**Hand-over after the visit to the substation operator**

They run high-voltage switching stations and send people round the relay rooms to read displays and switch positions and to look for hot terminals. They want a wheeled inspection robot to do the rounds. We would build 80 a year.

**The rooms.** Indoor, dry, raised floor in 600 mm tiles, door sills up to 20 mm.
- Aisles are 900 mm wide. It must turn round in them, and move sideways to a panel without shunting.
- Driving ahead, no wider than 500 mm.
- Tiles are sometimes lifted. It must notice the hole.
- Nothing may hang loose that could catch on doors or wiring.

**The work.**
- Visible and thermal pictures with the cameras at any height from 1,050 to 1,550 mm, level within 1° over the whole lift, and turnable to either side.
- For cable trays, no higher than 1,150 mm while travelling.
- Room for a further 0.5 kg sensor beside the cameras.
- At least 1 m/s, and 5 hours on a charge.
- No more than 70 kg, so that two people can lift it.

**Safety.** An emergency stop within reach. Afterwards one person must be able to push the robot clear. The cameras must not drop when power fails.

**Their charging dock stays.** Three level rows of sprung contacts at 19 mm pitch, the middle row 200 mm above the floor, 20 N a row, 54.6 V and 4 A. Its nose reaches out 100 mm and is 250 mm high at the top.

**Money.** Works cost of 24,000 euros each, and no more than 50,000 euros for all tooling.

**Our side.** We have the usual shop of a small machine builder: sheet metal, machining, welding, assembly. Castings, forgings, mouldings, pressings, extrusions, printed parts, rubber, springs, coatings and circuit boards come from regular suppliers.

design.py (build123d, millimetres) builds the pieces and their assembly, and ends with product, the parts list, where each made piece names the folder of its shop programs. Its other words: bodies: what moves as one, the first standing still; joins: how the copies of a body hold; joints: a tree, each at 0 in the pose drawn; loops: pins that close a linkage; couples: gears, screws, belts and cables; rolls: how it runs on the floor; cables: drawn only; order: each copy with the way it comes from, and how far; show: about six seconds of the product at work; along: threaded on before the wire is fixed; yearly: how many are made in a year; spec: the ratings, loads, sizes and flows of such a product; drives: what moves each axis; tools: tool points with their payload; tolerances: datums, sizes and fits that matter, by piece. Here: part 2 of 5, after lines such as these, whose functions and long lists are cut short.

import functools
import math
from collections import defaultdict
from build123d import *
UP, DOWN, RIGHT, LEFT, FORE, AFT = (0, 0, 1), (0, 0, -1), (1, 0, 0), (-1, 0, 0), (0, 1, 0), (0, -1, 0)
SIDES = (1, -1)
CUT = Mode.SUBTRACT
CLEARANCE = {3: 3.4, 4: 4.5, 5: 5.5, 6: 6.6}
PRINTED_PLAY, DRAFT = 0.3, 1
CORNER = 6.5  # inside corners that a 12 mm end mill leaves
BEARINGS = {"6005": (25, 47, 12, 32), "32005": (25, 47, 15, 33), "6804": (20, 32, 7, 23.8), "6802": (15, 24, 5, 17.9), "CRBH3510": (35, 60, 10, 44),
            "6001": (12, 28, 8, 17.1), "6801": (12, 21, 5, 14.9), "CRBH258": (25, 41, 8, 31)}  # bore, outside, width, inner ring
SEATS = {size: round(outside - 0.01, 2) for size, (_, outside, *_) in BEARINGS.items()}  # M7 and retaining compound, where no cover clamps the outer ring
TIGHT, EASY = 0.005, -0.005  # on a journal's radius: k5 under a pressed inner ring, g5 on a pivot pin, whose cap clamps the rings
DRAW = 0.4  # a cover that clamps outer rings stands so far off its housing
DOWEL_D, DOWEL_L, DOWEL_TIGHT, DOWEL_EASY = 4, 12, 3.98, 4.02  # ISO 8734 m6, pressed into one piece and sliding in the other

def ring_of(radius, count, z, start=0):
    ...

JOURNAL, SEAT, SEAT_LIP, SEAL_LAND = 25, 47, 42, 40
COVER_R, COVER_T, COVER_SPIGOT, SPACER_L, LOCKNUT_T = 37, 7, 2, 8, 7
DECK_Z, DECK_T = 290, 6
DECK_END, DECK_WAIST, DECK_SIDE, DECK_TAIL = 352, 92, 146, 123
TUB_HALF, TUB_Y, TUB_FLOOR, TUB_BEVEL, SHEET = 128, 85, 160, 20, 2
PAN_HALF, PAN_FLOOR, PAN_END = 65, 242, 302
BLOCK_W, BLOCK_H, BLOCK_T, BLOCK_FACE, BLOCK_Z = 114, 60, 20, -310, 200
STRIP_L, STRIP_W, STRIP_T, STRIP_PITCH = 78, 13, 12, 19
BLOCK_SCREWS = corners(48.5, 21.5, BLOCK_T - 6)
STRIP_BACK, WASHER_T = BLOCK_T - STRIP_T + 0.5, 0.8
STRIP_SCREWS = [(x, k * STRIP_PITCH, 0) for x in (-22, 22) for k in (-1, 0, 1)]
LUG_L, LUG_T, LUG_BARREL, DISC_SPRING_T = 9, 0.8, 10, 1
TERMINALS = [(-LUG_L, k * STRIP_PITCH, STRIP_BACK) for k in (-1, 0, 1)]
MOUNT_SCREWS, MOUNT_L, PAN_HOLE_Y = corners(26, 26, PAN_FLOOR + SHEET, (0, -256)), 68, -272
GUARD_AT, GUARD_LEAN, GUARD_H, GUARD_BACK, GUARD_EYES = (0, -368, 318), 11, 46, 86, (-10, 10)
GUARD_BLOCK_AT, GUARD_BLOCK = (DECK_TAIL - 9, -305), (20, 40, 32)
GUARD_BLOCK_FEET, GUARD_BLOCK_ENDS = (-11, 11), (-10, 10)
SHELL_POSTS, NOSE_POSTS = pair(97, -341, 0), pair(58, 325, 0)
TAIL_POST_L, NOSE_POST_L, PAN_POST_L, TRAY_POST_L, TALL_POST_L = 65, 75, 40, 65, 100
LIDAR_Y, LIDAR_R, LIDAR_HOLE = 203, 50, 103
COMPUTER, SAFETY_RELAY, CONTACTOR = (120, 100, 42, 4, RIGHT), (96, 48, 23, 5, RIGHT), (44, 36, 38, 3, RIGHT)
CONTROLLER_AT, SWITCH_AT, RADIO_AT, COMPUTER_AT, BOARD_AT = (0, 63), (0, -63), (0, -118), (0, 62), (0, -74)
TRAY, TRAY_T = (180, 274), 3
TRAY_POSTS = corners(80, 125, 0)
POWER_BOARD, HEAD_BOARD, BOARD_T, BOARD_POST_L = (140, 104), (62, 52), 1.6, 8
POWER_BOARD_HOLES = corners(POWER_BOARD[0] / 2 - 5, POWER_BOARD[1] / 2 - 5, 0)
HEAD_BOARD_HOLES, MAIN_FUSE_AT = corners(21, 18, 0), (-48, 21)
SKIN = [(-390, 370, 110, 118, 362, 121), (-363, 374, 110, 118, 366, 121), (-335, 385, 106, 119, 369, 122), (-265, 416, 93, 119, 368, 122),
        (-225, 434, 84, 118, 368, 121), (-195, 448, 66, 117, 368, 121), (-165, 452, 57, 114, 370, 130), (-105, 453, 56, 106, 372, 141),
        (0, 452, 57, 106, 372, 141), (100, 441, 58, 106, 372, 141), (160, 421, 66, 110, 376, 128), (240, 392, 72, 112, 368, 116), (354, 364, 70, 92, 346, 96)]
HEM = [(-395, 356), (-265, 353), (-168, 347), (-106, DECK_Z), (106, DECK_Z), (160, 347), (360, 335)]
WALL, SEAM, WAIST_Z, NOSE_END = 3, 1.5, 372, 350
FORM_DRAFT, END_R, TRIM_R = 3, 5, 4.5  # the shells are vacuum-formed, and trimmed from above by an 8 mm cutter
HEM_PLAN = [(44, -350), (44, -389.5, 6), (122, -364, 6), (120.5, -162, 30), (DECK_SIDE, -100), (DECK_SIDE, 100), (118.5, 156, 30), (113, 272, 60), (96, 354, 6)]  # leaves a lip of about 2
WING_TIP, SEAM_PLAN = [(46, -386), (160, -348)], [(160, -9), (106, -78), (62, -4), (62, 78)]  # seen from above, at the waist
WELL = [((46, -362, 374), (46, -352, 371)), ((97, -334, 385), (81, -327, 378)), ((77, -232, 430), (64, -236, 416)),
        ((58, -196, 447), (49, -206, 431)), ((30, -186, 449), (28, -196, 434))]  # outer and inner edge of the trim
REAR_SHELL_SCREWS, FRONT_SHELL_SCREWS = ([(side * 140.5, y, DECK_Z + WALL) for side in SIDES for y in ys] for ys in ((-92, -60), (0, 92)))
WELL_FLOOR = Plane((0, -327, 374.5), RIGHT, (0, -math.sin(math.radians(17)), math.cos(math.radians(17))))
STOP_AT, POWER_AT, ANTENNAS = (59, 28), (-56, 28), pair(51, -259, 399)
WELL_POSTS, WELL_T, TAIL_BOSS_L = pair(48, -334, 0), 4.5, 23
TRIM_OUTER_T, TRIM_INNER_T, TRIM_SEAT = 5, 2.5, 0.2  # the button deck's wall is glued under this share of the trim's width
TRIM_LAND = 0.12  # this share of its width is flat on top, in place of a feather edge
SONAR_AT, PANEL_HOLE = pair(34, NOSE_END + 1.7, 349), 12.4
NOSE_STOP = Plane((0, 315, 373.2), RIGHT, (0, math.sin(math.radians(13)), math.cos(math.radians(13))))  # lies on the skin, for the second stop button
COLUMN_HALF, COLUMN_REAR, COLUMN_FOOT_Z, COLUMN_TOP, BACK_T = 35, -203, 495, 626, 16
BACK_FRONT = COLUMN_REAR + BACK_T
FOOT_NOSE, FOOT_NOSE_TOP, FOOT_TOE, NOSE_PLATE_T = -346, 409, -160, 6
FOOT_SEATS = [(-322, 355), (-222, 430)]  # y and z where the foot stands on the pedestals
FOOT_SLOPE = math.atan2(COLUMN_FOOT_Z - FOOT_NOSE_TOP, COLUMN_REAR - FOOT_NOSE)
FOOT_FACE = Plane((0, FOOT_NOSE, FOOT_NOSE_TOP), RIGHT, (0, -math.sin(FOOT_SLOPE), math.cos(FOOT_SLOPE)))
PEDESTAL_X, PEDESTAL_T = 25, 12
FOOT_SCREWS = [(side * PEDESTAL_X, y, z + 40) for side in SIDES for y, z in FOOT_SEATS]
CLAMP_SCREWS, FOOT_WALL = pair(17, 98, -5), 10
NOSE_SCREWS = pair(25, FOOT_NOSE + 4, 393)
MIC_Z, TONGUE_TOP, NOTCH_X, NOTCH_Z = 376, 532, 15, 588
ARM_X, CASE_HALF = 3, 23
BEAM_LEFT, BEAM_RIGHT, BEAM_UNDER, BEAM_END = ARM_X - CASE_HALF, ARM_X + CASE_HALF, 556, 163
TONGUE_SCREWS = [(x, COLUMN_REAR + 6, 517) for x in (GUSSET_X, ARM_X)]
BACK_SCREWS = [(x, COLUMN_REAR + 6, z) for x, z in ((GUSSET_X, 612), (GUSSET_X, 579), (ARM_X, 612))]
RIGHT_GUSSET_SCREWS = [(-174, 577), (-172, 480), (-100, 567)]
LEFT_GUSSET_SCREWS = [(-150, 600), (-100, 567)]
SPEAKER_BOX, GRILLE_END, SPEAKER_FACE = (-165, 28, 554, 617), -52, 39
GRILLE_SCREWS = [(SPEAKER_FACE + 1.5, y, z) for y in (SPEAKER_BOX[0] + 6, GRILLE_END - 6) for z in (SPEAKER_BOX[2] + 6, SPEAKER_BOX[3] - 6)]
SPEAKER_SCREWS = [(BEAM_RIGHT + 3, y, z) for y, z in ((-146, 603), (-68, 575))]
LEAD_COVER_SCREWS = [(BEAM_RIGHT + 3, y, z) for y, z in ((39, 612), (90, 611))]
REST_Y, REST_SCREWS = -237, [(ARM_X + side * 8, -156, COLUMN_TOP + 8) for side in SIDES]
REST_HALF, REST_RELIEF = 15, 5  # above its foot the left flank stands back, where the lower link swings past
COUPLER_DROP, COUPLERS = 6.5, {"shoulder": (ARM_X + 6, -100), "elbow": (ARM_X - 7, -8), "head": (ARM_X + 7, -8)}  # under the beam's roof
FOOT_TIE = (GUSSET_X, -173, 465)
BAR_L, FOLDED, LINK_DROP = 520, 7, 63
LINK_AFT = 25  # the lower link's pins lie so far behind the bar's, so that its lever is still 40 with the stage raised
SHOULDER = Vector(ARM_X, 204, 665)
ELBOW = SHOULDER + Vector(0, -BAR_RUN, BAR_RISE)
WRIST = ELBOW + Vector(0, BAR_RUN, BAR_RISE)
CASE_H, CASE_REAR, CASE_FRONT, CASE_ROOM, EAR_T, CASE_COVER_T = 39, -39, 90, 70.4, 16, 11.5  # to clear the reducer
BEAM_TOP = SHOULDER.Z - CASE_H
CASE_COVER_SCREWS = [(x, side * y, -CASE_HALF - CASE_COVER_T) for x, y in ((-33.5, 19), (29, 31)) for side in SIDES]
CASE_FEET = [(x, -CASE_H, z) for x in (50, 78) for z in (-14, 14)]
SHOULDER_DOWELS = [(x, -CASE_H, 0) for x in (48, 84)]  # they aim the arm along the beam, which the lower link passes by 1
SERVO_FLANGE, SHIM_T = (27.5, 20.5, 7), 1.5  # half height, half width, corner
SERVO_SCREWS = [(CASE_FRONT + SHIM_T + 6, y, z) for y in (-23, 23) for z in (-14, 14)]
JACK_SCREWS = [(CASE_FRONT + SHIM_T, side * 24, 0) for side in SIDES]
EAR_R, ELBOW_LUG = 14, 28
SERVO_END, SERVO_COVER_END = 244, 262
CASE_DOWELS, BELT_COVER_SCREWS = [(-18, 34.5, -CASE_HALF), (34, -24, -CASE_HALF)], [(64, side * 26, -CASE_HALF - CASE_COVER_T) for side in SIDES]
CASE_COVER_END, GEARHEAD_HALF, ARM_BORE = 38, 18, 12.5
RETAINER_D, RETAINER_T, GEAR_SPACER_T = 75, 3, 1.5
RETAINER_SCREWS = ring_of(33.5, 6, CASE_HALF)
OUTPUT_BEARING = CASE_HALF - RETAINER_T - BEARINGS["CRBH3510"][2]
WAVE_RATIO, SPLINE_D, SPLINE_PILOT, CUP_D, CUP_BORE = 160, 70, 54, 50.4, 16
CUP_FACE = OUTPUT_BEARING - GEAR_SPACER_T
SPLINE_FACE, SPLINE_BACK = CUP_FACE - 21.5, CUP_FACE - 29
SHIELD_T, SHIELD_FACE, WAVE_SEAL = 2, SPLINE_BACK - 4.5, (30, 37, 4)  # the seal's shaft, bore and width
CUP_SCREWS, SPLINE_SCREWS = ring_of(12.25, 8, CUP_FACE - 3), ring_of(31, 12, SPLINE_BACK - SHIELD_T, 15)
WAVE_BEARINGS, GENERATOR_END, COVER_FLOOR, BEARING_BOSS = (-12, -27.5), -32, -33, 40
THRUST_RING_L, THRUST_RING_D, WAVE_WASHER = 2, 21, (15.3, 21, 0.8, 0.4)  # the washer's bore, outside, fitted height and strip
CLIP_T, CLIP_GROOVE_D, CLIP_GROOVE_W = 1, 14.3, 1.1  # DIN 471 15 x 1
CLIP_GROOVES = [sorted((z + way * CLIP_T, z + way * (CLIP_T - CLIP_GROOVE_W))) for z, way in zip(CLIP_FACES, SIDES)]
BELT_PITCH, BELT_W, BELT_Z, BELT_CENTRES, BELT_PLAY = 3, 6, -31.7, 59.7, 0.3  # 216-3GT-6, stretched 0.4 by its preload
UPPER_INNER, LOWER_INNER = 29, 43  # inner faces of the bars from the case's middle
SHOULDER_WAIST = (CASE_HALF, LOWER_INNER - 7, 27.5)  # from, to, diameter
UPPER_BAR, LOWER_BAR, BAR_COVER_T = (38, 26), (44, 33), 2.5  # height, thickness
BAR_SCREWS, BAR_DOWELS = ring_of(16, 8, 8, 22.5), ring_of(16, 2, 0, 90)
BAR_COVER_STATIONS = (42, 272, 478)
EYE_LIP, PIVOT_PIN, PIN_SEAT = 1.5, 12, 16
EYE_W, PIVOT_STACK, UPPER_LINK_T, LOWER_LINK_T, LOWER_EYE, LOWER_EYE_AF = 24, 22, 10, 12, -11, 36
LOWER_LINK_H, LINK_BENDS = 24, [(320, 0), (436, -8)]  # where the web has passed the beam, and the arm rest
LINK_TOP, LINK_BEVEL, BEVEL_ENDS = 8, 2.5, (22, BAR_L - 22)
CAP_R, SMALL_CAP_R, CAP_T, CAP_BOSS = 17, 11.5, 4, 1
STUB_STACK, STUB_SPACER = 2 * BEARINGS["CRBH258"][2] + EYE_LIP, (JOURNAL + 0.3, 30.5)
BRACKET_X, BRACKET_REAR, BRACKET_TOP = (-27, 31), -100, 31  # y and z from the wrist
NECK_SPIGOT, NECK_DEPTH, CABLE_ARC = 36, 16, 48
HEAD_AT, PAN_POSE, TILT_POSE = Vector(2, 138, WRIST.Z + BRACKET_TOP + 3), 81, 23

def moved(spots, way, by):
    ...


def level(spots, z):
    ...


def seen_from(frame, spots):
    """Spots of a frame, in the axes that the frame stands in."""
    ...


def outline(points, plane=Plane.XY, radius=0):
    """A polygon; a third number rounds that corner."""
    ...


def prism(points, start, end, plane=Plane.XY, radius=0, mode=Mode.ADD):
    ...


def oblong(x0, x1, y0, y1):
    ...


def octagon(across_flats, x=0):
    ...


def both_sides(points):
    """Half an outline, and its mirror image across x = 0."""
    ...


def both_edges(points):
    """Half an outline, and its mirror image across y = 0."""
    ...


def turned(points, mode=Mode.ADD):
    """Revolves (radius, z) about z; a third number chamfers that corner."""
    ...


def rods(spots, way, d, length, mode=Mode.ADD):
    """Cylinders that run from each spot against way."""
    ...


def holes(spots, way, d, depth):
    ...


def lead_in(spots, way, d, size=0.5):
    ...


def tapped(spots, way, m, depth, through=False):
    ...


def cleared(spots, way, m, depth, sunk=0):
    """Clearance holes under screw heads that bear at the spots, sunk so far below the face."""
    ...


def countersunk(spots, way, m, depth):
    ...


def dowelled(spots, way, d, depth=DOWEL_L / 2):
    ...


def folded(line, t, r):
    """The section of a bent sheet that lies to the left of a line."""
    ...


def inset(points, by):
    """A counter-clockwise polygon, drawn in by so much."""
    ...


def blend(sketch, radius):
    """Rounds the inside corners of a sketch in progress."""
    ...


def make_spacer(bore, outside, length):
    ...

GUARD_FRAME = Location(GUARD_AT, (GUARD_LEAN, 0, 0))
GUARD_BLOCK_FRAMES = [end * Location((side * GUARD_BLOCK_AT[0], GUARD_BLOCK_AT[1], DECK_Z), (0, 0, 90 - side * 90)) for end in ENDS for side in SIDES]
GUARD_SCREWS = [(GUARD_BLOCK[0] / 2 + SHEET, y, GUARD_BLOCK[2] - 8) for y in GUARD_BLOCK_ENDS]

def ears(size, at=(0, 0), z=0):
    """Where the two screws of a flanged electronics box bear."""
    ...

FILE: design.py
def make_charging_block():
    with BuildPart() as block:
        prism(oblong(-BLOCK_W / 2, BLOCK_W / 2, -BLOCK_H / 2, BLOCK_H / 2), 0, BLOCK_T, radius=6)
        for k in (-1, 0, 1):
            prism(oblong(-STRIP_L / 2 - 0.1, STRIP_L / 2 + 0.1, k * STRIP_PITCH - STRIP_W / 2 - 0.1, k * STRIP_PITCH + STRIP_W / 2 + 0.1),
                  STRIP_BACK, BLOCK_T, radius=2.7, mode=CUT)
        for x, y, _ in TERMINALS:  # each lead is screwed straight onto its strip, with no plastic in the clamp
            prism(oblong(x - 6, x + LUG_L + 5, y - 5.5, y + 5.5), 0, STRIP_BACK, radius=4.2, mode=CUT)
        cleared(BLOCK_SCREWS, UP, 5, BLOCK_T, sunk=6)
        cleared(STRIP_SCREWS, DOWN, 4, BLOCK_T)
    return block.part


def make_charging_strip():
    with BuildPart() as strip:
        prism(oblong(-STRIP_L / 2, STRIP_L / 2, -STRIP_W / 2, STRIP_W / 2), 0, STRIP_T, radius=2.7)
        tapped([spot for spot in STRIP_SCREWS + level(TERMINALS, 0) if not spot[1]], DOWN, 4, 7.5)
    return strip.part


def make_charging_mount():
    """y up from the block's middle, z rearward from the block's back."""
    top, half, plan = PAN_FLOOR - BLOCK_Z, BLOCK_W / 2, Plane((0, 0, 0), RIGHT, FORE)
    lugs = [(x, top, BLOCK_FACE + BLOCK_T - y) for x, y, _ in MOUNT_SCREWS]
    with BuildPart() as mount:
        prism(both_sides([(half, 0), (half, 7), (33, 30), (33, MOUNT_L)]), -BLOCK_H / 2, top, plan)
        prism(both_sides([(40, -1), (40, 14), (27, 27)]), 3 - BLOCK_H / 2, top - 12, plan, mode=CUT)
        prism(oblong(-27, 27, 31, MOUNT_L), -BLOCK_H / 2, top - 12, plan, mode=CUT)
        prism([(-BLOCK_H / 2, -31), (top - 12, -MOUNT_L), (-BLOCK_H / 2, -MOUNT_L)], -half, half, Plane.YZ, mode=CUT)  # leaves two braces against the dock's push
        holes([(0, top, BLOCK_FACE + BLOCK_T - PAN_HOLE_Y)], FORE, 16, 13)
        holes(level(BLOCK_SCREWS, 0), UP, 6, 9)
        holes(lugs, FORE, 5, 9)
    return mount.part


GUARD_LINE = [(42, 0), (44, -17), *[(GUARD_BLOCK_AT[0] + GUARD_BLOCK[0] / 2 + SHEET, y) for y in (5, GUARD_BACK)]]


def guard_eye(side, z):
    """A hole in a guard's wing, and the way it looks."""
    wing = Vector(GUARD_LINE[2]) - Vector(GUARD_LINE[1])
    at = Vector(GUARD_LINE[1]) + wing * 0.52
    return [(side * at.X, at.Y, z)], tuple(Vector(side * wing.Y, -wing.X).normalized())


def make_guard():
    side, back = GUARD_LINE[-1]
    with BuildPart() as guard:
        prism(folded([(-x, y) for x, y in reversed(GUARD_LINE)] + GUARD_LINE, SHEET, SHEET), -GUARD_H, GUARD_H)
        prism([(-20, -GUARD_H / 2), (14, -GUARD_H / 2), (back, -GUARD_H / 2 - 8, 5), (back, GUARD_H / 2 - 18, 5), (14, GUARD_H / 2), (-20, GUARD_H / 2)],
              -side, side, Plane.YZ, mode=Mode.INTERSECT)
        for s in SIDES:
            for z in GUARD_EYES:
                holes(*guard_eye(s, z), 9, SHEET)
        for frame, way in zip(GUARD_BLOCK_FRAMES, (RIGHT, LEFT)):
            cleared(seen_from(GUARD_FRAME.inverse() * frame, GUARD_SCREWS), way, 5, SHEET)
    return guard.part


def make_guard_block():
    with BuildPart() as block:
        prism(oblong(-GUARD_BLOCK[0] / 2, GUARD_BLOCK[0] / 2, -GUARD_BLOCK[1] / 2, GUARD_BLOCK[1] / 2), 0, GUARD_BLOCK[2], radius=2)
        tapped([(0, y, 0) for y in GUARD_BLOCK_FEET], DOWN, 5, 12)
        tapped(moved(GUARD_SCREWS, LEFT, SHEET), RIGHT, 5, 12)
    return block.part


def make_tray():
    with BuildPart() as tray:
        prism(oblong(-TRAY[0] / 2, TRAY[0] / 2, -TRAY[1] / 2, TRAY[1] / 2), 0, TRAY_T, radius=8)
        for window in (oblong(-68, 68, -19, 9), oblong(-50, 50, -110, -35), oblong(-45, 45, 25, 100)):
            prism(window, 0, TRAY_T, radius=8, mode=CUT)
        cleared(TRAY_POSTS, DOWN, 4, TRAY_T)
        tapped(level(ears(COMPUTER, COMPUTER_AT) + seen_from(Pos(*BOARD_AT), POWER_BOARD_HOLES), 0), DOWN, 3, TRAY_T, through=True)
    return tray.part


def make_board(size, spots):
    with BuildPart() as board:
        prism(oblong(-size[0] / 2, size[0] / 2, -size[1] / 2, size[1] / 2), 0, BOARD_T)
        holes(spots, DOWN, 3.2, BOARD_T)
    return board.part


def make_power_board():
    with BuildPart() as board:
        add(make_board(POWER_BOARD, POWER_BOARD_HOLES))
        holes([(*MAIN_FUSE_AT, 0)], DOWN, 2.4, BOARD_T)  # for the fuse holder's peg
    return board.part


def make_head_board():
    return make_board(HEAD_BOARD, HEAD_BOARD_HOLES)


# ---------------------------------------------------------------- body shells, cut from one skin

def station(y):
    """The skin's row at y, on curves that pass through the given rows and never overshoot them."""
    k = max(0, min(len(SKIN) - 2, sum(row[0] <= y for row in SKIN) - 1))
    rates = [[(q - p) / (b[0] - a[0]) for p, q in zip(a, b)] for a, b in zip(SKIN, SKIN[1:])]
    slopes = [rates[0], *([2 * p * q / (p + q) if p * q > 0 else 0 for p, q in zip(a, b)] for a, b in zip(rates, rates[1:])), rates[-1]]
    h = SKIN[k + 1][0] - SKIN[k][0]
    t = (y - SKIN[k][0]) / h
    return [(1 + 2 * t) * (1 - t) ** 2 * a + t * (1 - t) ** 2 * h * p + t * t * (3 - 2 * t) * b + t * t * (t - 1) * h * q
            for a, b, p, q in zip(SKIN[k], SKIN[k + 1], slopes[k], slopes[k + 1])]


@functools.cache
def skin(wall=0):
    sections = []
    for y in range(SKIN[0][0], SKIN[-1][0] + 1, 24):
        _, top, edge, waist, waist_z, skirt = station(y)
        slope = (station(y + 1)[1] - station(y - 1)[1]) / 2
        points = both_sides([(skirt, DECK_Z - 10), (waist, waist_z), (edge, top - wall * (math.hypot(1, slope) - 1))])
        points = folded(points, wall, 0)[:len(points) - 1:-1]
        sections.append(outline([(x, z, r) for (x, z, _), r in zip(points, (0, 9 - wall, 6 - wall, 6 - wall, 9 - wall, 0))], Plane.XZ.offset(-y)))
    with BuildPart() as body:
        loft(sections)
    return body.part


@functools.cache
def hull(wall=0):
    """The outside of both shells, or with their wall the inside: the skin, closed by leaning walls at the nose and round the wings' tips."""
    plan, lean = both_sides([(WING_TIP[0][0], WELL[1][0][1]), *WING_TIP, (WING_TIP[1][0], NOSE_END)]), math.tan(math.radians(FORM_DRAFT))
    with BuildPart() as solid:
        ends = loft([outline(inset(plan, wall + lean * (z - WAIST_Z)), Plane.XY.offset(z)) for z in (DECK_Z - 5, 470)], ruled=True).faces().filter_by(Plane.XY, reverse=True)
        add(skin(wall), mode=Mode.INTERSECT)
        fillet([edge for edge in solid.edges() if edge.center().Z > DECK_Z and any(face.distance_to(edge @ 0.5) < 0.01 for face in ends)
                and abs(edge.center().Y - WELL[1][0][1]) > 8], END_R - wall)
    return solid.part


def below_hem(mode=Mode.ADD):
    return prism([(-440, HEM[0][1]), *HEM, (400, HEM[-1][1]), (400, DECK_Z - 40), (-440, DECK_Z - 40)], -200, 200, Plane.YZ, mode=mode)


def formed():
    """Adds the sheet as it lies on the tool; the lip along its hem widens to a flange on the deck."""
    prism(folded(HEM, WALL, 0), -DECK_SIDE, DECK_SIDE, Plane.YZ)
    prism(both_sides(HEM_PLAN), DECK_Z, WAIST_Z, mode=Mode.INTERSECT)
    add(hull())
    add(hull(WALL), mode=CUT)
    below_hem(CUT)


def rear_plan(gap=0):
    back = (SEAM_PLAN[0][0], -400)
    edge, waist, crest, end = inset(both_sides([back, *SEAM_PLAN]), -gap)[1:5]
    return both_sides([back, edge, (*waist, TRIM_R - gap), (*crest, TRIM_R - gap), (*end, TRIM_R + gap)])


WELL_MOUTH = both_sides([(WELL[0][0][0] - 6, WELL[0][0][1] - 3.3), *[(x, y, TRIM_R) for (x, y, _), _ in WELL[1:]]])


def make_rear_shell():
    with BuildPart() as shell:
        formed()
        prism(rear_plan(), DECK_Z - 1, 470, mode=Mode.INTERSECT)
        prism(WELL_MOUTH, DECK_Z, 470, mode=CUT)
        for side in SIDES:
            prism([(side * x, y) for x, y in ((DECK_SIDE + 2, -54), (DECK_SIDE + 2, 0), (DECK_SIDE - 9, -33))], DECK_Z, WAIST_Z, mode=CUT)  # passes the front pods
        cleared(REAR_SHELL_SCREWS, UP, 3, WALL)
        holes(level(SHELL_POSTS, 400), UP, 9, 40)
    return shell.part


def nose_dimples(mode=Mode.ADD):
    with Locations(*level(NOSE_POSTS, DECK_Z + NOSE_POST_L)):
        Cone(6.2, 18.2, 12, align=(Align.CENTER, Align.CENTER, Align.MIN), mode=mode)


def forming_tool():
    with BuildPart() as tool:
        add(hull(WALL))
        nose_dimples(CUT)
        below_hem()
    return tool.part


def make_front_shell():
    seat = DECK_Z + NOSE_POST_L
    with BuildPart() as dimples:
        nose_dimples()
        add(hull(WALL / 2), mode=Mode.INTERSECT)
    with BuildPart() as shell:
        formed()
        prism(rear_plan(SEAM), DECK_Z - 1, 470, mode=CUT)
        add(dimples.part)
        lead_in(level(NOSE_POSTS, seat + WALL + 8), UP, 10, 8)
        cleared(level(NOSE_POSTS, seat + WALL), UP, 4, WALL)
        cleared(FRONT_SHELL_SCREWS, UP, 3, WALL)
        holes([(0, LIDAR_Y, 470)], UP, LIDAR_HOLE, 100)
        holes(SONAR_AT, FORE, PANEL_HOLE, WALL + 3)
        holes([NOSE_STOP.from_local_coords((0, 0, 3))], NOSE_STOP.z_dir, 22.3, WALL + 4)
    return shell.part


def well_stations(first=0):
    half = WELL[first:]
    return [*half, *[tuple((-x, y, z) for x, y, z in edges) for edges in reversed(half)]]


def across_trim(outer, inner, share, z):
    """The spot at that share of the trim's width from its inner edge, at height z."""
    x, y, _ = Vector(inner) * (1 - share) + Vector(outer) * share
    return Vector(x, y, z)


def trim_seat(outer, inner):
    """Both edges of the flat under the trim."""
    return [across_trim(outer, inner, share, inner[2] - TRIM_INNER_T) for share in (0, TRIM_SEAT)]


def make_well_trim():
    """Two bosses reach under the shell, and stand on the tail's posts."""
    feet = level(SHELL_POSTS, DECK_Z + TAIL_POST_L)
    with BuildPart() as bosses:
        for x, y, z in feet:
            prism(oblong(x - math.copysign(10, x), x + math.copysign(6, x), y - 6, y + 10), z, z + TAIL_BOSS_L + 5, radius=5.5)
        add(hull(WALL + 0.5), mode=Mode.INTERSECT)
    with BuildPart() as trim:
        loft([Face(Wire.make_polygon([outer, across_trim(outer, inner, 1 - TRIM_LAND, outer[2]), inner, *trim_seat(outer, inner), *moved([outer], DOWN, TRIM_OUTER_T)]))
              for outer, inner in well_stations()], ruled=True)
        extrude(offset(outline(WELL_MOUTH, Plane.XY.offset(DECK_Z)), -0.1, mode=Mode.PRIVATE), 200, mode=Mode.INTERSECT)
        add(bosses.part)
        cleared(moved(feet, UP, TAIL_BOSS_L), UP, 4, TAIL_BOSS_L, sunk=8)
    return trim.part


def make_button_deck():
    slot, plate = COLUMN_HALF + 0.5, oblong(-120, 120, -60, 200)
    with BuildPart() as floor:
        prism(both_sides([tuple(across_trim(*edges, TRIM_SEAT / 2, 0))[:2] for edges in WELL]), 340, 450)
        prism(plate, 0, 100, WELL_FLOOR, mode=CUT)
    with BuildPart() as deck:
        tops = [trim_seat(*edges) for edges in well_stations(1)]
        loft([Face(Wire.make_polygon([a, b, (b.X, b.Y, 340), (a.X, a.Y, 340)])) for a, b in tops], ruled=True)
        add(floor.part)
        prism(plate, -100, -WELL_T, WELL_FLOOR, mode=CUT)
        rods(ANTENNAS, UP, 22, 10)
        rods(level(WELL_POSTS, DECK_Z + TAIL_POST_L), DOWN, 12, 15)
        prism(oblong(-slot, slot, -400, COLUMN_REAR + 1), 340, 450, mode=CUT)
        holes(moved(ANTENNAS, UP, 10), UP, 22, 10)
        holes(ANTENNAS, UP, PANEL_HOLE, 10)
        holes(moved(ANTENNAS, DOWN, 10), UP, 23, 6)
        cleared(level(WELL_POSTS, DECK_Z + TAIL_POST_L + 10), UP, 4, 10, sunk=12)
        for at, d in ((STOP_AT, 22.3), (POWER_AT, 19.3)):
            holes([WELL_FLOOR.from_local_coords(at)], WELL_FLOOR.z_dir, d, WELL_T)
    return deck.part


# ---------------------------------------------------------------- column

def make_pedestal():
    (rear, low), (front, high) = FOOT_SEATS
    with BuildPart() as pedestal:
        prism([(rear - 16, DECK_Z), (front + 16, DECK_Z), (front + 16, high), (front - 12, high), (rear + 14, low, 8.5), (rear - 16, low)], -PEDESTAL_T / 2, PEDESTAL_T / 2, Plane.YZ)
        prism([(rear + 18, DECK_Z + 14), (front - 16, DECK_Z + 14), (front - 16, high - 28), (rear + 18, low - 18)], -PEDESTAL_T, PEDESTAL_T, Plane.YZ, 8, CUT)
        tapped([(0, y, z) for y, z in FOOT_SEATS], UP, 6, 17)
        tapped([(0, y, DECK_Z) for y, _ in FOOT_SEATS], DOWN, 6, 16)
    return pedestal.part


def slope_z(y):
    return FOOT_NOSE_TOP + (y - FOOT_NOSE) * math.tan(FOOT_SLOPE)


def make_column_foot():
    (rear, low), (front, high) = FOOT_SEATS
    nose, tongue_front, toe_z = FOOT_NOSE + NOSE_PLATE_T, COLUMN_REAR + 10, FOOT_TIE[2] - 8
    with BuildPart() as tongue:
        prism([(tongue_front, 480), (tongue_front, TONGUE_TOP), (COLUMN_REAR, TONGUE_TOP), (COLUMN_REAR, COLUMN_FOOT_Z, 8.5), (-215, slope_z(-215)), (-215, 480)], -COLUMN_HALF, NOTCH_X, Plane.YZ)
        prism([(-COLUMN_HALF, 470), (NOTCH_X, 470), (NOTCH_X, TONGUE_TOP, 5), (-COLUMN_HALF, TONGUE_TOP)], 180, 220, Plane.XZ, mode=Mode.INTERSECT)
    with BuildPart() as foot:
        prism([(nose, low), (rear + 10, low), (front - 16, high, 8.5), (front + 18, high), (front + 26, toe_z, 8.5), (FOOT_TOE, toe_z), (FOOT_TOE, COLUMN_FOOT_Z),
               (COLUMN_REAR, COLUMN_FOOT_Z), (nose, slope_z(nose))], -COLUMN_HALF, COLUMN_HALF, Plane.YZ)
        add(tongue.part)
        prism(oblong(BEAM_RIGHT, COLUMN_HALF, BACK_FRONT, FOOT_TOE), high, COLUMN_FOOT_Z, mode=CUT)
        prism(both_sides([(28, 36), (28, 110), (15, 110, 3), (15, 175)]), -80, -FOOT_WALL, FOOT_FACE, 8.5, CUT)
        holes([(0, -177, COLUMN_FOOT_Z)], UP, 16, COLUMN_FOOT_Z - toe_z)  # cable way
        cleared(FOOT_SCREWS, UP, 6, 40, sunk=35)
        cleared([FOOT_TIE], DOWN, 6, COLUMN_FOOT_Z - FOOT_TIE[2], sunk=8)
        cleared(seen_from(Location(FOOT_FACE), CLAMP_SCREWS), FOOT_FACE.z_dir, 4, 5, sunk=5)
        cleared(TONGUE_SCREWS, AFT, 6, 4, sunk=6)
        tapped([(x, nose, z) for x, _, z in NOSE_SCREWS], AFT, 4, 7.5)
        tapped([(BEAM_RIGHT, *RIGHT_GUSSET_SCREWS[1])], RIGHT, 6, 10)
    return foot.part


def make_nose_plate():
    with BuildPart() as plate:
        prism([(FOOT_NOSE, FOOT_SEATS[0][1]), (FOOT_NOSE + NOSE_PLATE_T, FOOT_SEATS[0][1]), (FOOT_NOSE + NOSE_PLATE_T, slope_z(FOOT_NOSE + NOSE_PLATE_T)),
               (FOOT_NOSE, FOOT_NOSE_TOP, 4)], -COLUMN_HALF, COLUMN_HALF, Plane.YZ)
        cleared(NOSE_SCREWS, AFT, 4, 2, sunk=4)
        tapped([(0, FOOT_NOSE, MIC_Z)], AFT, 6, NOSE_PLATE_T, through=True)
    return plate.part


def make_cable_clamp():
    with BuildPart() as clamp:
        prism(both_sides([(23, -12), (23, 0), (11, 0), (11, -7.5)]), -5, 5, Plane.XZ)
        holes([(x, 0, 0) for x, _, _ in CLAMP_SCREWS], UP, 5, 12)
    return clamp.part


def make_column_back():
    with BuildPart() as back:
        prism([(-COLUMN_HALF, COLUMN_FOOT_Z), (COLUMN_HALF, COLUMN_FOOT_Z), (COLUMN_HALF, NOTCH_Z), (NOTCH_X, NOTCH_Z, 4.5), (NOTCH_X, COLUMN_TOP), (-COLUMN_HALF, COLUMN_TOP, 3)],
              -BACK_FRONT, -COLUMN_REAR, Plane.XZ)
        prism([(-50, 480), (NOTCH_X + 0.2, 480), (NOTCH_X + 0.2, TONGUE_TOP + 0.2, 4.5), (-50, TONGUE_TOP + 0.2)], -COLUMN_REAR - 10, -COLUMN_REAR, Plane.XZ, mode=CUT)
        cleared(BACK_SCREWS, AFT, 6, 10, sunk=6)
        cleared(TONGUE_SCREWS[:1], AFT, 6, 10)
        tapped(TONGUE_SCREWS[1:], AFT, 6, 10, through=True)
    return back.part

def make_left_gusset():
    with BuildPart() as gusset:
        prism([(BACK_FRONT, COLUMN_FOOT_Z), (FOOT_TOE, COLUMN_FOOT_Z), (-86, BEAM_UNDER, 8), (-86, 596, 8), (-150, 620, 8), (BACK_FRONT, BEAM_TOP)], -COLUMN_HALF, BEAM_LEFT, Plane.YZ)
        tapped([(x, BACK_FRONT, z) for x, _, z in (TONGUE_SCREWS[0], *BACK_SCREWS[:2])], AFT, 6, 11.5)
        tapped([(*FOOT_TIE[:2], COLUMN_FOOT_Z)], DOWN, 6, 11.5)
        cleared([(BEAM_LEFT - 8, y, z) for y, z in LEFT_GUSSET_SCREWS], LEFT, 6, 8, sunk=7)
    return gusset.part


def make_right_gusset():
    with BuildPart() as gusset:
        prism([(BACK_FRONT, 458), (FOOT_TOE, 458), (FOOT_TOE, 490, 10), (-88, 553, 6), (-88, NOTCH_Z, 3), (BACK_FRONT, NOTCH_Z)], BEAM_RIGHT, BEAM_RIGHT + 8, Plane.YZ)
        cleared([(BEAM_RIGHT + 4, y, z) for y, z in RIGHT_GUSSET_SCREWS], RIGHT, 6, 4, sunk=4)
    return gusset.part


SHOULDER_CASE = Location(Plane(SHOULDER, AFT, LEFT))
ELBOW_CASE = Location(Plane(ELBOW, FORE, RIGHT))
COUPLER_Z = BEAM_TOP - 8 - COUPLER_DROP
BEAM_SCREWS = moved(seen_from(SHOULDER_CASE, CASE_FEET), DOWN, 7)
BEAM_DOWELS = seen_from(SHOULDER_CASE, SHOULDER_DOWELS)


def make_beam():
    with BuildPart() as beam:
        prism([(BACK_FRONT, BEAM_UNDER), (20, BEAM_UNDER, 10), (100, 603, 20), (BEAM_END, 610, 3), (BEAM_END, BEAM_TOP), (BACK_FRONT, BEAM_TOP)], BEAM_LEFT, BEAM_RIGHT, Plane.YZ)
        prism([(ARM_X + x, y, r) for x, y, r in both_sides([(13, -164, 8.5), (13, -62, 4), (19, -52, 8.5), (19, 100, 8.5)])], BEAM_UNDER, BEAM_TOP - 8, mode=CUT)
        tapped([(x, BACK_FRONT, z) for x, _, z in BACK_SCREWS[2:]], AFT, 6, 12)
        tapped([(BEAM_RIGHT, *RIGHT_GUSSET_SCREWS[0])], RIGHT, 6, 10)
        tapped([(BEAM_RIGHT, *RIGHT_GUSSET_SCREWS[2])], RIGHT, 6, 10, through=True)
        tapped([(BEAM_LEFT, y, z) for y, z in LEFT_GUSSET_SCREWS], LEFT, 6, 10, through=True)
        tapped(moved(SPEAKER_SCREWS, LEFT, 3), RIGHT, 4, 10, through=True)
        tapped(moved(LEAD_COVER_SCREWS, LEFT, 3), RIGHT, 3, 6, through=True)
        tapped(level(REST_SCREWS, BEAM_TOP), UP, 5, 8, through=True)
        cleared(BEAM_SCREWS, DOWN, 6, 7, sunk=15)
        dowelled(BEAM_DOWELS, UP, DOWEL_TIGHT)
        holes([(ARM_X, SHOULDER.Y - SERVO_END - 8, BEAM_TOP)], UP, 16, 8)  # cable ways
        holes([(BEAM_RIGHT, 58, 602)], RIGHT, 18, 4)
        holes([(BEAM_RIGHT, -72, 603)], RIGHT, 8, 10)
    return beam.part


def make_arm_rest():
    top, toe = ELBOW.Z - CASE_H - 5, REST_SCREWS[0][1] + 8
    with BuildPart() as rest:
        prism([(COLUMN_REAR, BEAM_TOP), (toe, BEAM_TOP), (toe, REST_SCREWS[0][2]), (toe - 18, REST_SCREWS[0][2], CORNER), (REST_Y + 12, top), (REST_Y - 12, top), (REST_Y - 12, top - 10)],
              ARM_X - REST_HALF, ARM_X + REST_HALF, Plane.YZ)
        prism(oblong(REST_Y - 12, toe, REST_SCREWS[0][2], top), ARM_X - REST_HALF, ARM_X - REST_HALF + REST_RELIEF, Plane.YZ, mode=CUT)
        cleared(REST_SCREWS, UP, 5, 8)
    return rest.part


def make_speaker_box():
    rear, front, low, high = SPEAKER_BOX
    with BuildPart() as box:
        prism(oblong(rear, front, low, high), BEAM_RIGHT, SPEAKER_FACE, Plane.YZ, 3)
        prism(oblong(rear + 3, GRILLE_END - 3, NOTCH_Z + 2.5, high - 2.5), BEAM_RIGHT + 3, SPEAKER_FACE, Plane.YZ, mode=CUT)
        prism(oblong(rear + 3, GRILLE_END - 3, low + 3, high - 2.5), SPEAKER_FACE - 2.5, SPEAKER_FACE, Plane.YZ, mode=CUT)
        prism(oblong(-84, GRILLE_END - 3, low + 3, high - 2.5), BEAM_RIGHT + 3, SPEAKER_FACE, Plane.YZ, mode=CUT)
        prism(oblong(GRILLE_END, front - 2.5, low + 2.5, high - 2.5), BEAM_RIGHT, SPEAKER_FACE - 2.5, Plane.YZ, mode=CUT)
        rods(moved(GRILLE_SCREWS, LEFT, 1.5), RIGHT, 9, SPEAKER_FACE - BEAM_RIGHT)
        prism(oblong(rear, -87, low, NOTCH_Z + 0.5), BEAM_RIGHT, BEAM_RIGHT + 8.3, Plane.YZ, mode=CUT)
        holes(moved(GRILLE_SCREWS, LEFT, 1.5), RIGHT, 4, 5)
        cleared(SPEAKER_SCREWS, RIGHT, 4, 3)
        holes([(BEAM_RIGHT + 3, -72, 603)], RIGHT, 8, 3)
    return box.part


def make_lead_cover():
    """Covers the arm's leads from the beam's side to the mouth of the shoulder's duct."""
    plan = [(46, 588), (70, 588), (80, 630), (113.4, 645), (113.4, 680), (70, 680), (46, 640)]
    with BuildPart() as cover:
        prism(plan, BEAM_RIGHT, BEAM_RIGHT + 28, Plane.YZ, 2)
        for tab in (oblong(32, 50, 605, 619), oblong(70, 97, 604, 618)):
            prism(tab, BEAM_RIGHT, BEAM_RIGHT + 3, Plane.YZ, 3)
        prism(inset(plan, 2), BEAM_RIGHT, BEAM_RIGHT + 26, Plane.YZ, mode=CUT)
        prism(oblong(110, 115, 655, 675), BEAM_RIGHT, BEAM_RIGHT + 26, Plane.YZ, mode=CUT)
        prism(oblong(40, 115, BEAM_TOP + 1, 685), BEAM_RIGHT, BEAM_RIGHT + PRINTED_PLAY, Plane.YZ, mode=CUT)  # clears the servo's cover
        cleared(LEAD_COVER_SCREWS, RIGHT, 3, 3)
    return cover.part


def make_grille():
    """x forward, y up."""
    rear, _, low, high = SPEAKER_BOX
    x0, x1, y0, y1 = rear + 14, GRILLE_END - 14, low + 7, high - 7
    with BuildPart() as grille:
        prism(oblong(rear, GRILLE_END, low, high), 0, 1.5, radius=3)
        with BuildSketch() as slots:
            for x in range(x0 - (y1 - y0) + 7, x1 - 4, 7):
                for start in range(0, y1 - y0, 18):
                    a, b = max(x0 - x, start), min(x1 - x, start + 14, y1 - y0)
                    if b > a + 2:
                        SlotCenterPoint((x + (a + b) / 2, y0 + (a + b) / 2), (x + b, y0 + b), 2.5)
        extrude(slots.sketch, 1.5, mode=CUT)
        cleared([(y, z, 1.5) for _, y, z in GRILLE_SCREWS], UP, 3, 1.5)
    return grille.part


# ---------------------------------------------------------------- arm

CASE_NOSE = [(-19, CASE_H, 4), (CASE_REAR, 21, 4), (CASE_REAR, -21, 4), (-19, -CASE_H, 4)]
DUCT_SCREWS = [(19, side * 24, -CASE_HALF - CASE_COVER_T - 3) for side in SIDES]
DUCT_DEPTH = 12.5  # for the bend of the leads
LEAD_OUT, STUB_FOOT = -38.1, 52
SERVO_COVER_SCREWS = [(SERVO_COVER_END - 3, 0, side * 11) for side in SIDES]


def case_body():
    """Adds what the shoulder's and the elbow's case share. A wall parts the reducer's room from the pocket in which the servo slides."""
    way = GEARHEAD_HALF + 0.3
    prism([*CASE_NOSE, (CASE_FRONT, -CASE_H), (CASE_FRONT, 32), (45, CASE_H, 20)], -CASE_HALF, CASE_HALF)
    holes([(0, 0, CASE_HALF)], UP, RETAINER_D + 0.2, RETAINER_T + DRAW)
    holes([(0, 0, CASE_HALF)], UP, BEARINGS["CRBH3510"][1], CASE_HALF - OUTPUT_BEARING)
    lead_in([(0, 0, CASE_HALF - RETAINER_T - DRAW)], UP, BEARINGS["CRBH3510"][1], 0.3)
    holes([(0, 0, CASE_HALF)], UP, SPLINE_PILOT, 2 * CASE_HALF)
    holes([(0, 0, -CASE_HALF)], DOWN, CASE_ROOM, CASE_HALF + SPLINE_FACE)
    prism(both_edges([(BELT_CENTRES - way - SHIM_T, way, 8.5), (CASE_FRONT + 1, way)]), -CASE_HALF, way, mode=CUT)
    dowelled(CASE_DOWELS, DOWN, DOWEL_TIGHT)
    tapped(level(RETAINER_SCREWS, CASE_HALF - RETAINER_T - DRAW), UP, 3, 8)
    tapped(level(SPLINE_SCREWS, SPLINE_FACE), DOWN, 3, 8)
    tapped(level(BELT_COVER_SCREWS, -CASE_HALF), DOWN, 3, 10)
    tapped(level(CASE_COVER_SCREWS, -CASE_HALF), DOWN, 4, 11)
    tapped(CASE_FEET, AFT, 6, 11)
    tapped([(CASE_FRONT, y, z) for _, y, z in SERVO_SCREWS], RIGHT, 4, 12)


def make_gear_case():
    """The elbow's case. Its ear carries the upper link's pin on the right, and the lower link's on the left."""
    rear, low = -LINK_AFT - EAR_R, -LINK_DROP - EAR_R
    with BuildPart() as case:
        prism([(-29, -30), (-19, -CASE_H, 8.5), (rear, 7 - LINK_DROP, 13), (rear, low, EAR_R), (EAR_R - 2, low, EAR_R), (22, -CASE_H, 8.5), (40, -CASE_H), (40, -30)], ELBOW_LUG - EAR_T, CASE_HALF)
        with BuildSketch(Plane.XY.offset(CASE_HALF)) as lug:
            SlotCenterPoint((-LINK_AFT / 2, -LINK_DROP), (0, -LINK_DROP), 2 * EAR_R - 2)
        extrude(lug.sketch, ELBOW_LUG - CASE_HALF)
        case_body()
        holes([(x, -LINK_DROP, ELBOW_LUG) for x in (0, -LINK_AFT)], UP, PIN_SEAT, EAR_T)
    return case.part


def make_shoulder_case():
    front, low = LINK_AFT + EAR_R, -LINK_DROP - EAR_R
    with BuildPart() as case:
        prism([(-14, -30), (-14, -CASE_H), (-4, -CASE_H, 8.5), (LINK_AFT - EAR_R + 2, low, EAR_R), (front, low, EAR_R), (front, 6 - LINK_DROP, 13), (front - 9, -CASE_H, 6.5),
               (front + 6, -CASE_H), (front + 6, -30)], CASE_HALF - EAR_T, CASE_HALF)
        case_body()
        holes([(LINK_AFT, -LINK_DROP, CASE_HALF)], UP, PIN_SEAT, EAR_T)
        dowelled(SHOULDER_DOWELS, AFT, DOWEL_EASY)
    return case.part


def make_grease_shield():
    """Lies on the circular spline with liquid sealant and holds the lip seal: the grease stays in the reducer, and the belt runs dry."""
    seat, flange, lip = WAVE_SEAL[1] / 2, SPLINE_BACK - SHIELD_T, SHIELD_FACE + WAVE_SEAL[2]
    with BuildPart() as shield:
        turned([(seat, SHIELD_FACE, 0.4), (seat + 2.5, SHIELD_FACE, 0.4), (seat + 2.5, flange), (CASE_ROOM / 2 - 0.05, flange, 0.3), (CASE_ROOM / 2 - 0.05, SPLINE_BACK, 0.3),
                (seat - 1.5, SPLINE_BACK), (seat - 1.5, lip), (seat, lip)])
        cleared(SPLINE_SCREWS, DOWN, 3, SHIELD_T)
    return shield.part


def make_belt_shim():
    """Slides in under the servo's flange, past its screws. Sheets from 0.3 to 1.5 make up the gap, 1 to 2.5, that the jack screws have set."""
    high, wide, corner = SERVO_FLANGE
    with BuildPart() as shim:
        prism(both_sides([(wide, GEARHEAD_HALF + 0.5), (wide, high, corner)]), 0, SHIM_T)
        with BuildSketch() as slots:
            for m, spots in ((4, SERVO_SCREWS[2:]), (3, JACK_SCREWS[:1])):
                for _, y, x in spots:
                    SlotCenterPoint((x, GEARHEAD_HALF), (x, y), CLEARANCE[m])
        extrude(slots.sketch, SHIM_T, mode=CUT)
    return shim.part


def make_thrust_ring():
    """The abutment of a 6802's inner ring; its flange takes the circlip or the wave washer."""
    bore, nose = BEARINGS["6802"][0] / 2 + 0.05, BEARINGS["6802"][3] / 2 - 0.1
    with BuildPart() as ring:
        turned([(bore, 0), (nose, 0), (nose, 0.8), (THRUST_RING_D / 2, 0.8), (THRUST_RING_D / 2, THRUST_RING_L), (bore, THRUST_RING_L)])
    return ring.part


def make_bearing_retainer():
    """Clamps the crossed roller bearing's outer ring; the round seam in the case's flank."""
    with BuildPart() as retainer:
        turned(oblong(SPLINE_PILOT / 2 - 1, RETAINER_D / 2, CASE_HALF - RETAINER_T, CASE_HALF))
        countersunk(RETAINER_SCREWS, UP, 3, RETAINER_T)
    return retainer.part


def case_cover():
    """Adds the plate that closes a gear case over the belt."""
    way = 21
    prism([*CASE_NOSE, (CASE_COVER_END, -CASE_H, 4), (CASE_COVER_END, CASE_H, 4)], -CASE_HALF - CASE_COVER_T, -CASE_HALF)
    holes([(0, 0, -CASE_HALF)], UP, CASE_ROOM - 1, CASE_COVER_T - 6)
    holes([(0, 0, -CASE_HALF)], UP, 2 * way, -CASE_HALF - COVER_FLOOR)
    prism(both_edges([(0, way - 0.1), (CASE_COVER_END, GEARHEAD_HALF)]), COVER_FLOOR, -CASE_HALF, mode=CUT)
    holes([(0, 0, COVER_FLOOR)], UP, CUP_BORE, 2 * CASE_HALF)
    dowelled(CASE_DOWELS, UP, DOWEL_EASY, CASE_COVER_T)
    countersunk(CASE_COVER_SCREWS, DOWN, 4, CASE_COVER_T)


def make_shoulder_cover():
    with BuildPart() as cover:
        case_cover()
        tapped(level(DUCT_SCREWS, -CASE_HALF - CASE_COVER_T), DOWN, 3, CASE_COVER_T, through=True)
    return cover.part


def make_elbow_cover():
    face, foot, end = -CASE_HALF - CASE_COVER_T, 0.5 - LOWER_INNER, -LOWER_INNER - STUB_STACK - LOCKNUT_T - 0.5
    with BuildPart() as cover:
        turned([(0, face), (STUB_FOOT / 2, face), (STUB_FOOT / 2, foot, 0.3), (15, foot), (15, -LOWER_INNER), (JOURNAL / 2, -LOWER_INNER), (JOURNAL / 2, end, 1), (0, end)])
        case_cover()
        holes([(STUB_FOOT / 2, 0, LEAD_OUT)], RIGHT, 7, STUB_FOOT / 2)
    return cover.part


def make_belt_cover():
    outer, start = -CASE_HALF - CASE_COVER_T, CASE_COVER_END + PRINTED_PLAY
    with BuildPart() as cover:
        prism(both_edges([(start, 31, 1), (74, 31, 4), (CASE_FRONT, 21, 4)]), outer, -CASE_HALF)
        prism(both_edges([(start, GEARHEAD_HALF), (CASE_FRONT - 3, GEARHEAD_HALF, 6)]), outer + 1.3, -CASE_HALF, mode=CUT)
        countersunk(BELT_COVER_SCREWS, DOWN, 3, CASE_COVER_T)
    return cover.part


def make_shoulder_duct():
    """The faceted cap on the shoulder's right side, under which the arm's leads turn into the shaft."""
    face, plan = -CASE_HALF - CASE_COVER_T, both_edges([(CASE_FRONT, 10), (52, 10), (28, 30), (-8, 30), (-26, 12)])
    with BuildPart() as duct:
        for wall, mode in ((0, Mode.ADD), (2, CUT)):
            loft([outline(inset(plan, wall + by), Plane.XY.offset(face - depth)) for by, depth in ((0, 0), (0, DUCT_DEPTH - 3 - wall / 2), (3 - wall / 2, DUCT_DEPTH - wall))], ruled=True, mode=mode)
        prism(oblong(CASE_FRONT - 6, CASE_FRONT, -6.5, 6.5), face - DUCT_DEPTH + 2.5, face - 2.5, mode=CUT)
        rods(level(DUCT_SCREWS, face), UP, 9.5, DUCT_DEPTH - 1.8)
        cleared(DUCT_SCREWS, DOWN, 3, 3, sunk=DUCT_DEPTH)
    return duct.part


def output_shaft(face, outside):
    """Adds a hollow shaft. Its thin end carries the wave generator between two circlips, and lines its bore, so that the leads touch nothing that runs fast."""
    bore, small, journal = ARM_BORE / 2, BEARINGS["6802"][0] / 2 + EASY, BEARINGS["CRBH3510"][0] / 2 + TIGHT
    shoulder, pilot = CASE_HALF - RETAINER_T, CUP_BORE / 2 - 0.01
    turned([(bore, COVER_FLOOR, 0.5), (small, COVER_FLOOR, 0.3), (small, CUP_FACE - 2.8), (pilot, CUP_FACE - 2.3), (pilot, OUTPUT_BEARING), (journal, OUTPUT_BEARING, 0.5),
            (journal, shoulder), (20.5, shoulder, 0.3), *outside, (9.98, face), (9.98, face + 3, 0.5), (bore, face + 3, 1.5)])
    for groove in CLIP_GROOVES:
        turned(oblong(CLIP_GROOVE_D / 2, pilot, *groove), CUT)
    tapped(level(CUP_SCREWS, OUTPUT_BEARING), DOWN, 5, 7)


def make_gear_spacer():
    """The flexspline's screws draw it onto the output bearing's inner ring; the journal is faced 0.05 short of the ring as measured."""
    with BuildPart() as spacer:
        turned(oblong(CUP_BORE / 2 + 0.1, 20.5, CUP_FACE, OUTPUT_BEARING))
        cleared(level(CUP_SCREWS, CUP_FACE), DOWN, 5, GEAR_SPACER_T)
    return spacer.part


def make_stub_spacer():
    """Ground for its own bar, to within 0.005 of the gap between the inner rings: the measured lip, plus what each inner ring stands back from its outer one."""
    return make_ring(*STUB_SPACER, EYE_LIP)


def make_shoulder_shaft():
    """Waisted behind the bar's flange, where the taps run out."""
    collar, back, waist = SHOULDER_WAIST
    with BuildPart() as shaft:
        output_shaft(LOWER_INNER, [(20.5, collar), (waist / 2, collar), (waist / 2, back), (23, back, 0.5), (23, LOWER_INNER, 0.5)])
        tapped(level(BAR_SCREWS, LOWER_INNER), UP, 4, LOWER_INNER - back, through=True)
        dowelled(level(BAR_DOWELS, LOWER_INNER), UP, DOWEL_TIGHT, LOWER_INNER - back)
    return shaft.part


def make_elbow_shaft():
    """The bar's tapped holes end short of the bearing's shoulder."""
    with BuildPart() as shaft:
        output_shaft(UPPER_INNER, [(20.5, CASE_HALF + 1), (28, CASE_HALF + 1, 0.5), (28, UPPER_INNER, 1)])
        tapped(level(BAR_SCREWS, UPPER_INNER), UP, 4, 5.2)
        dowelled(level(BAR_DOWELS, UPPER_INNER), UP, DOWEL_TIGHT)
    return shaft.part


def make_servo_cover():
    def section(less):
        corner = [(30 - less, CASE_HALF - 6 - less / 2), (24 - less / 2, CASE_HALF - less)]
        return both_edges(both_sides(corner))

    with BuildPart() as cover:
        prism(section(0), CASE_FRONT + 0.8, SERVO_COVER_END, Plane.YZ, 3)
        prism(section(-1), SERVO_END - 23, SERVO_END - 21.5, Plane.YZ, mode=CUT)
        prism(section(0.7), SERVO_END - 23, SERVO_END - 21.5, Plane.YZ, 3)
        prism(section(2), CASE_FRONT, SERVO_COVER_END - 2, Plane.YZ, 2, CUT)
        rods(moved(SERVO_COVER_SCREWS, RIGHT, 3), RIGHT, 10, SERVO_COVER_END - SERVO_END)
        cleared(SERVO_COVER_SCREWS, RIGHT, 3, 15, sunk=3)
        holes([(SERVO_END + 8, -30, 0)], AFT, 12, 3)
        holes([(CASE_FRONT + 24, 12, -CASE_HALF)], DOWN, 10, 3)
    return cover.part


def bar_screws(height):
    return [(x, side * (height / 2 - 4.7)) for x in BAR_COVER_STATIONS for side in SIDES]


def bar_outline(height, hub, far_end):
    """A bar with a hexagonal hub of that size across flats; its far end is given as half an outline."""
    return both_edges([*bar_hub(height, hub), *far_end])


def bar_hub(height, hub):
    return [(-hub / math.sqrt(3), 0, 3), (-hub / math.sqrt(12), hub / 2, 3), (hub / math.sqrt(12), hub / 2, 5), (hub * 0.62, height / 2, 10)]


LOWER_BAR_PLAN = bar_outline(LOWER_BAR[0], 52, [(BAR_L - x, y, r) for x, y, r in reversed(bar_hub(LOWER_BAR[0], 52))])
UPPER_COVER_END = BAR_L - 22


def bar_channel(height, thick, end):
    """Cuts the cable channel, the seat of the drive flange and the cover's holes."""
    wall, boss = height / 2 - 3.5, height / 2 - 9.5
    first, middle, last = BAR_COVER_STATIONS
    prism(both_edges([(24, boss, CORNER), (first + 6, boss, 8), (first + 22, wall, 8), (middle - 22, wall, 8), (middle, boss - 1, 8), (middle + 22, wall, 8),
                      (last - 22, wall, 8), (last - 6, boss, 8), (end, boss, CORNER)]), 4, thick, mode=CUT)
    prism(oblong(0, 45, -7, 7), BAR_SCREWS[0][2], thick, mode=CUT)
    holes([(0, 0, thick)], UP, 40.6, thick - BAR_SCREWS[0][2])
    holes([(0, 0, 0)], DOWN, 20, 8)
    cleared(BAR_SCREWS, UP, 4, 8)
    dowelled(BAR_DOWELS, DOWN, DOWEL_EASY, 8)
    tapped([(x, y, thick) for x, y in bar_screws(height)], UP, 3, 8)


def pivot_eye(x, outer, bearing, lip_end=0):
    """Cuts the seat for a pair of bearings that go in from the outer face."""
    seat = SEATS[bearing]
    holes([(x, 0, outer)], UP, seat, EYE_W - EYE_LIP)
    lead_in([(x, 0, outer)], UP, seat, 0.3)
    holes([(x, 0, outer)], UP, BEARINGS[bearing][1] - 3, outer - lip_end)


def make_upper_bar():
    height, thick = UPPER_BAR
    with BuildPart() as bar:
        prism(bar_outline(height, 46, [(BAR_L, height / 2)]), 0, thick)
        rods([(BAR_L, 0, thick)], UP, height, thick)
        prism(oblong(UPPER_COVER_END, BAR_L + 40, -40, 40), EYE_W, thick, mode=CUT)
        bar_channel(height, thick, BAR_L - 28)
        pivot_eye(BAR_L, EYE_W, "6001")
        holes([(BAR_L - CABLE_ARC, 0, 0)], DOWN, 12, 4)
    return bar.part


def make_lower_bar():
    height, thick = LOWER_BAR
    with BuildPart() as bar:
        prism(LOWER_BAR_PLAN, 0, thick)
        bar_channel(height, thick, BAR_L - 26)
        holes([(BAR_L, 0, thick)], UP, 46.5, thick - STUB_STACK)
        prism(oblong(BAR_L - 45, BAR_L, -8, 8), STUB_STACK + 4, thick, mode=CUT)
        for z, way in ((0, DOWN), (STUB_STACK, UP)):
            holes([(BAR_L, 0, z)], way, SEATS["CRBH258"], BEARINGS["CRBH258"][2])
            lead_in([(BAR_L, 0, z)], way, SEATS["CRBH258"], 0.3)
        holes([(BAR_L, 0, 0)], DOWN, 36, STUB_STACK)
    return bar.part


def make_bar_cover(height, plan):
    with BuildPart() as cover:
        prism(plan, 0, BAR_COVER_T)
        countersunk([(x, y, BAR_COVER_T) for x, y in bar_screws(height)], UP, 3, BAR_COVER_T)
    return cover.part


def make_upper_bar_cover():
    with BuildPart() as cover:
        add(make_bar_cover(UPPER_BAR[0], bar_outline(UPPER_BAR[0], 46, [(UPPER_COVER_END, UPPER_BAR[0] / 2)])))
        with BuildSketch() as slots:
            for side in SIDES:
                SlotCenterPoint((15, side * 14), (18, side * 9), 2.6)
        extrude(slots.sketch, BAR_COVER_T, mode=CUT)
    return cover.part


def make_lower_bar_cover():
    return make_bar_cover(LOWER_BAR[0], LOWER_BAR_PLAN)


def make_upper_link():
    with BuildPart() as link:
        with BuildSketch() as eyes:
            with Locations((0, 0), (BAR_L, 0)):
                Circle(CAP_R)
            with Locations((BAR_L, 12)):
                Rectangle(40, 10, align=(Align.CENTER, Align.MIN), mode=CUT)  # a flat, to pass the bar when the stage is raised
        extrude(amount=EYE_W)
        with BuildSketch(Plane.XY.offset(EYE_W - UPPER_LINK_T)) as plan:
            add(eyes.sketch)
            add(outline([(0, LINK_TOP), (-6, -15.5), (10, -23, 12), (BAR_L - 10, -23, 12), (BAR_L + 6, -15.5), (BAR_L, LINK_TOP)]))
            blend(plan, 8.5)
        extrude(amount=UPPER_LINK_T)
        prism([(LINK_TOP - LINK_BEVEL, EYE_W), (LINK_TOP, EYE_W - LINK_BEVEL), (LINK_TOP, EYE_W)], *BEVEL_ENDS, Plane.YZ, mode=CUT)
        lead_in([(x, LINK_TOP + 1, EYE_W) for x in BEVEL_ENDS], UP, 1, LINK_BEVEL + 0.5)
        for x in (0, BAR_L):
            pivot_eye(x, EYE_W, "6801")
    return link.part


def make_lower_link():
    """Its web leans over from beside the beam to the eye under the elbow's case, and follows the line of its pull as closely as beam and arm rest allow."""
    half, far, low = LOWER_LINK_H / 2, BAR_L - LOWER_EYE_AF / 2 - 6, LOWER_EYE - EYE_W
    eye = [*octagon(LOWER_EYE_AF)[3:0:-1], (LOWER_EYE_AF / math.sqrt(2) - half, half, 8.5)]
    with BuildPart() as link:
        prism(both_edges([*eye, *[(BAR_L - x, *rest) for x, *rest in reversed(eye)]]), low, LOWER_LINK_T)
        prism([(0, 0), *[(x, z, 30) for x, z in LINK_BENDS], (far, low), (BAR_L, low), (BAR_L, LOWER_EYE), (far - 6, LOWER_EYE, 30),
               *[(x, z + LOWER_LINK_T, 30) for x, z in reversed(LINK_BENDS)], (0, LOWER_LINK_T)], -LOWER_EYE_AF, LOWER_EYE_AF, Plane.XZ, mode=Mode.INTERSECT)
        for x, outer in ((0, EYE_W), (BAR_L, LOWER_EYE)):
            prism(octagon(LOWER_EYE_AF, x), outer - EYE_W, outer)
            pivot_eye(x, outer, "6001", outer - EYE_W)
    return link.part


def make_pivot_pin():
    """It ends 0.3 short of the inner rings, which its cap clamps."""
    seat, shoulder, journal = PIN_SEAT / 2 + 0.025, 1 + EYE_LIP, PIVOT_PIN / 2 + EASY
    end = shoulder + PIVOT_STACK - 0.3
    with BuildPart() as pin:
        turned([(0, 0.5 - EAR_T), (seat, 0.5 - EAR_T, 0.7), (seat, 0), (8.75, 0), (8.75, 1.5), (7.25, 1.5), (7.25, shoulder), (journal, shoulder), (journal, end, 0.5), (0, end)])
        tapped([(0, 0, end)], UP, 5, 10)
    return pin.part


def pivot_cap_blank(radius):
    turned([(0, 0), (7.25, 0, 0.3), (7.25, CAP_BOSS), (radius, CAP_BOSS, 0.3), (radius, CAP_BOSS + CAP_T, 1), (0, CAP_BOSS + CAP_T)])
    countersunk([(0, 0, CAP_BOSS + CAP_T)], UP, 5, CAP_BOSS + CAP_T)


def make_pivot_cap():
    with BuildPart() as cap:
        pivot_cap_blank(CAP_R)
        holes(ring_of(10, 4, CAP_BOSS + CAP_T, 45), UP, 4.2, CAP_T)
    return cap.part


def make_small_cap():  # to pass the upper bar when the stage is raised
    with BuildPart() as cap:
        pivot_cap_blank(SMALL_CAP_R)
    return cap.part


def spacer_pair(size, stack):
    """Bore, outside and length of the two rings between a pair of bearings. They are faced together; the outer one stops the second bearing and centres the inner one."""
    bore, outside, width, ring = BEARINGS[size]
    return (bore + 0.1, ring - 0.1, stack - 2 * width), (ring + 0.3, outside - 0.1, stack - 2 * width)


def make_short_spacer():
    return make_spacer(*spacer_pair("6001", PIVOT_STACK)[0])


def make_short_sleeve():
    return make_spacer(*spacer_pair("6001", PIVOT_STACK)[1])


def make_long_spacer():
    return make_spacer(*spacer_pair("6801", PIVOT_STACK)[0])


def make_long_sleeve():
    return make_spacer(*spacer_pair("6801", PIVOT_STACK)[1])


BRACKET_SIDE = [(BRACKET_REAR, -LINK_DROP, 3), (-32, -LINK_DROP, 8.5), (-14, -LINK_DROP - 14, 8), (16, -LINK_DROP - 14, 14), (16, 10, 10), (-30, BRACKET_TOP, 5), (BRACKET_REAR, BRACKET_TOP, 3)]
NECK_AT = (HEAD_AT.X, HEAD_AT.Y - WRIST.Y, BRACKET_TOP)
NECK_SCREWS = [(tuple(Vector(NECK_AT) + Vector(way) * (NECK_SPIGOT / 2 + 5) - Vector(0, 0, NECK_DEPTH / 2)), way) for way in (RIGHT, AFT, LEFT)]
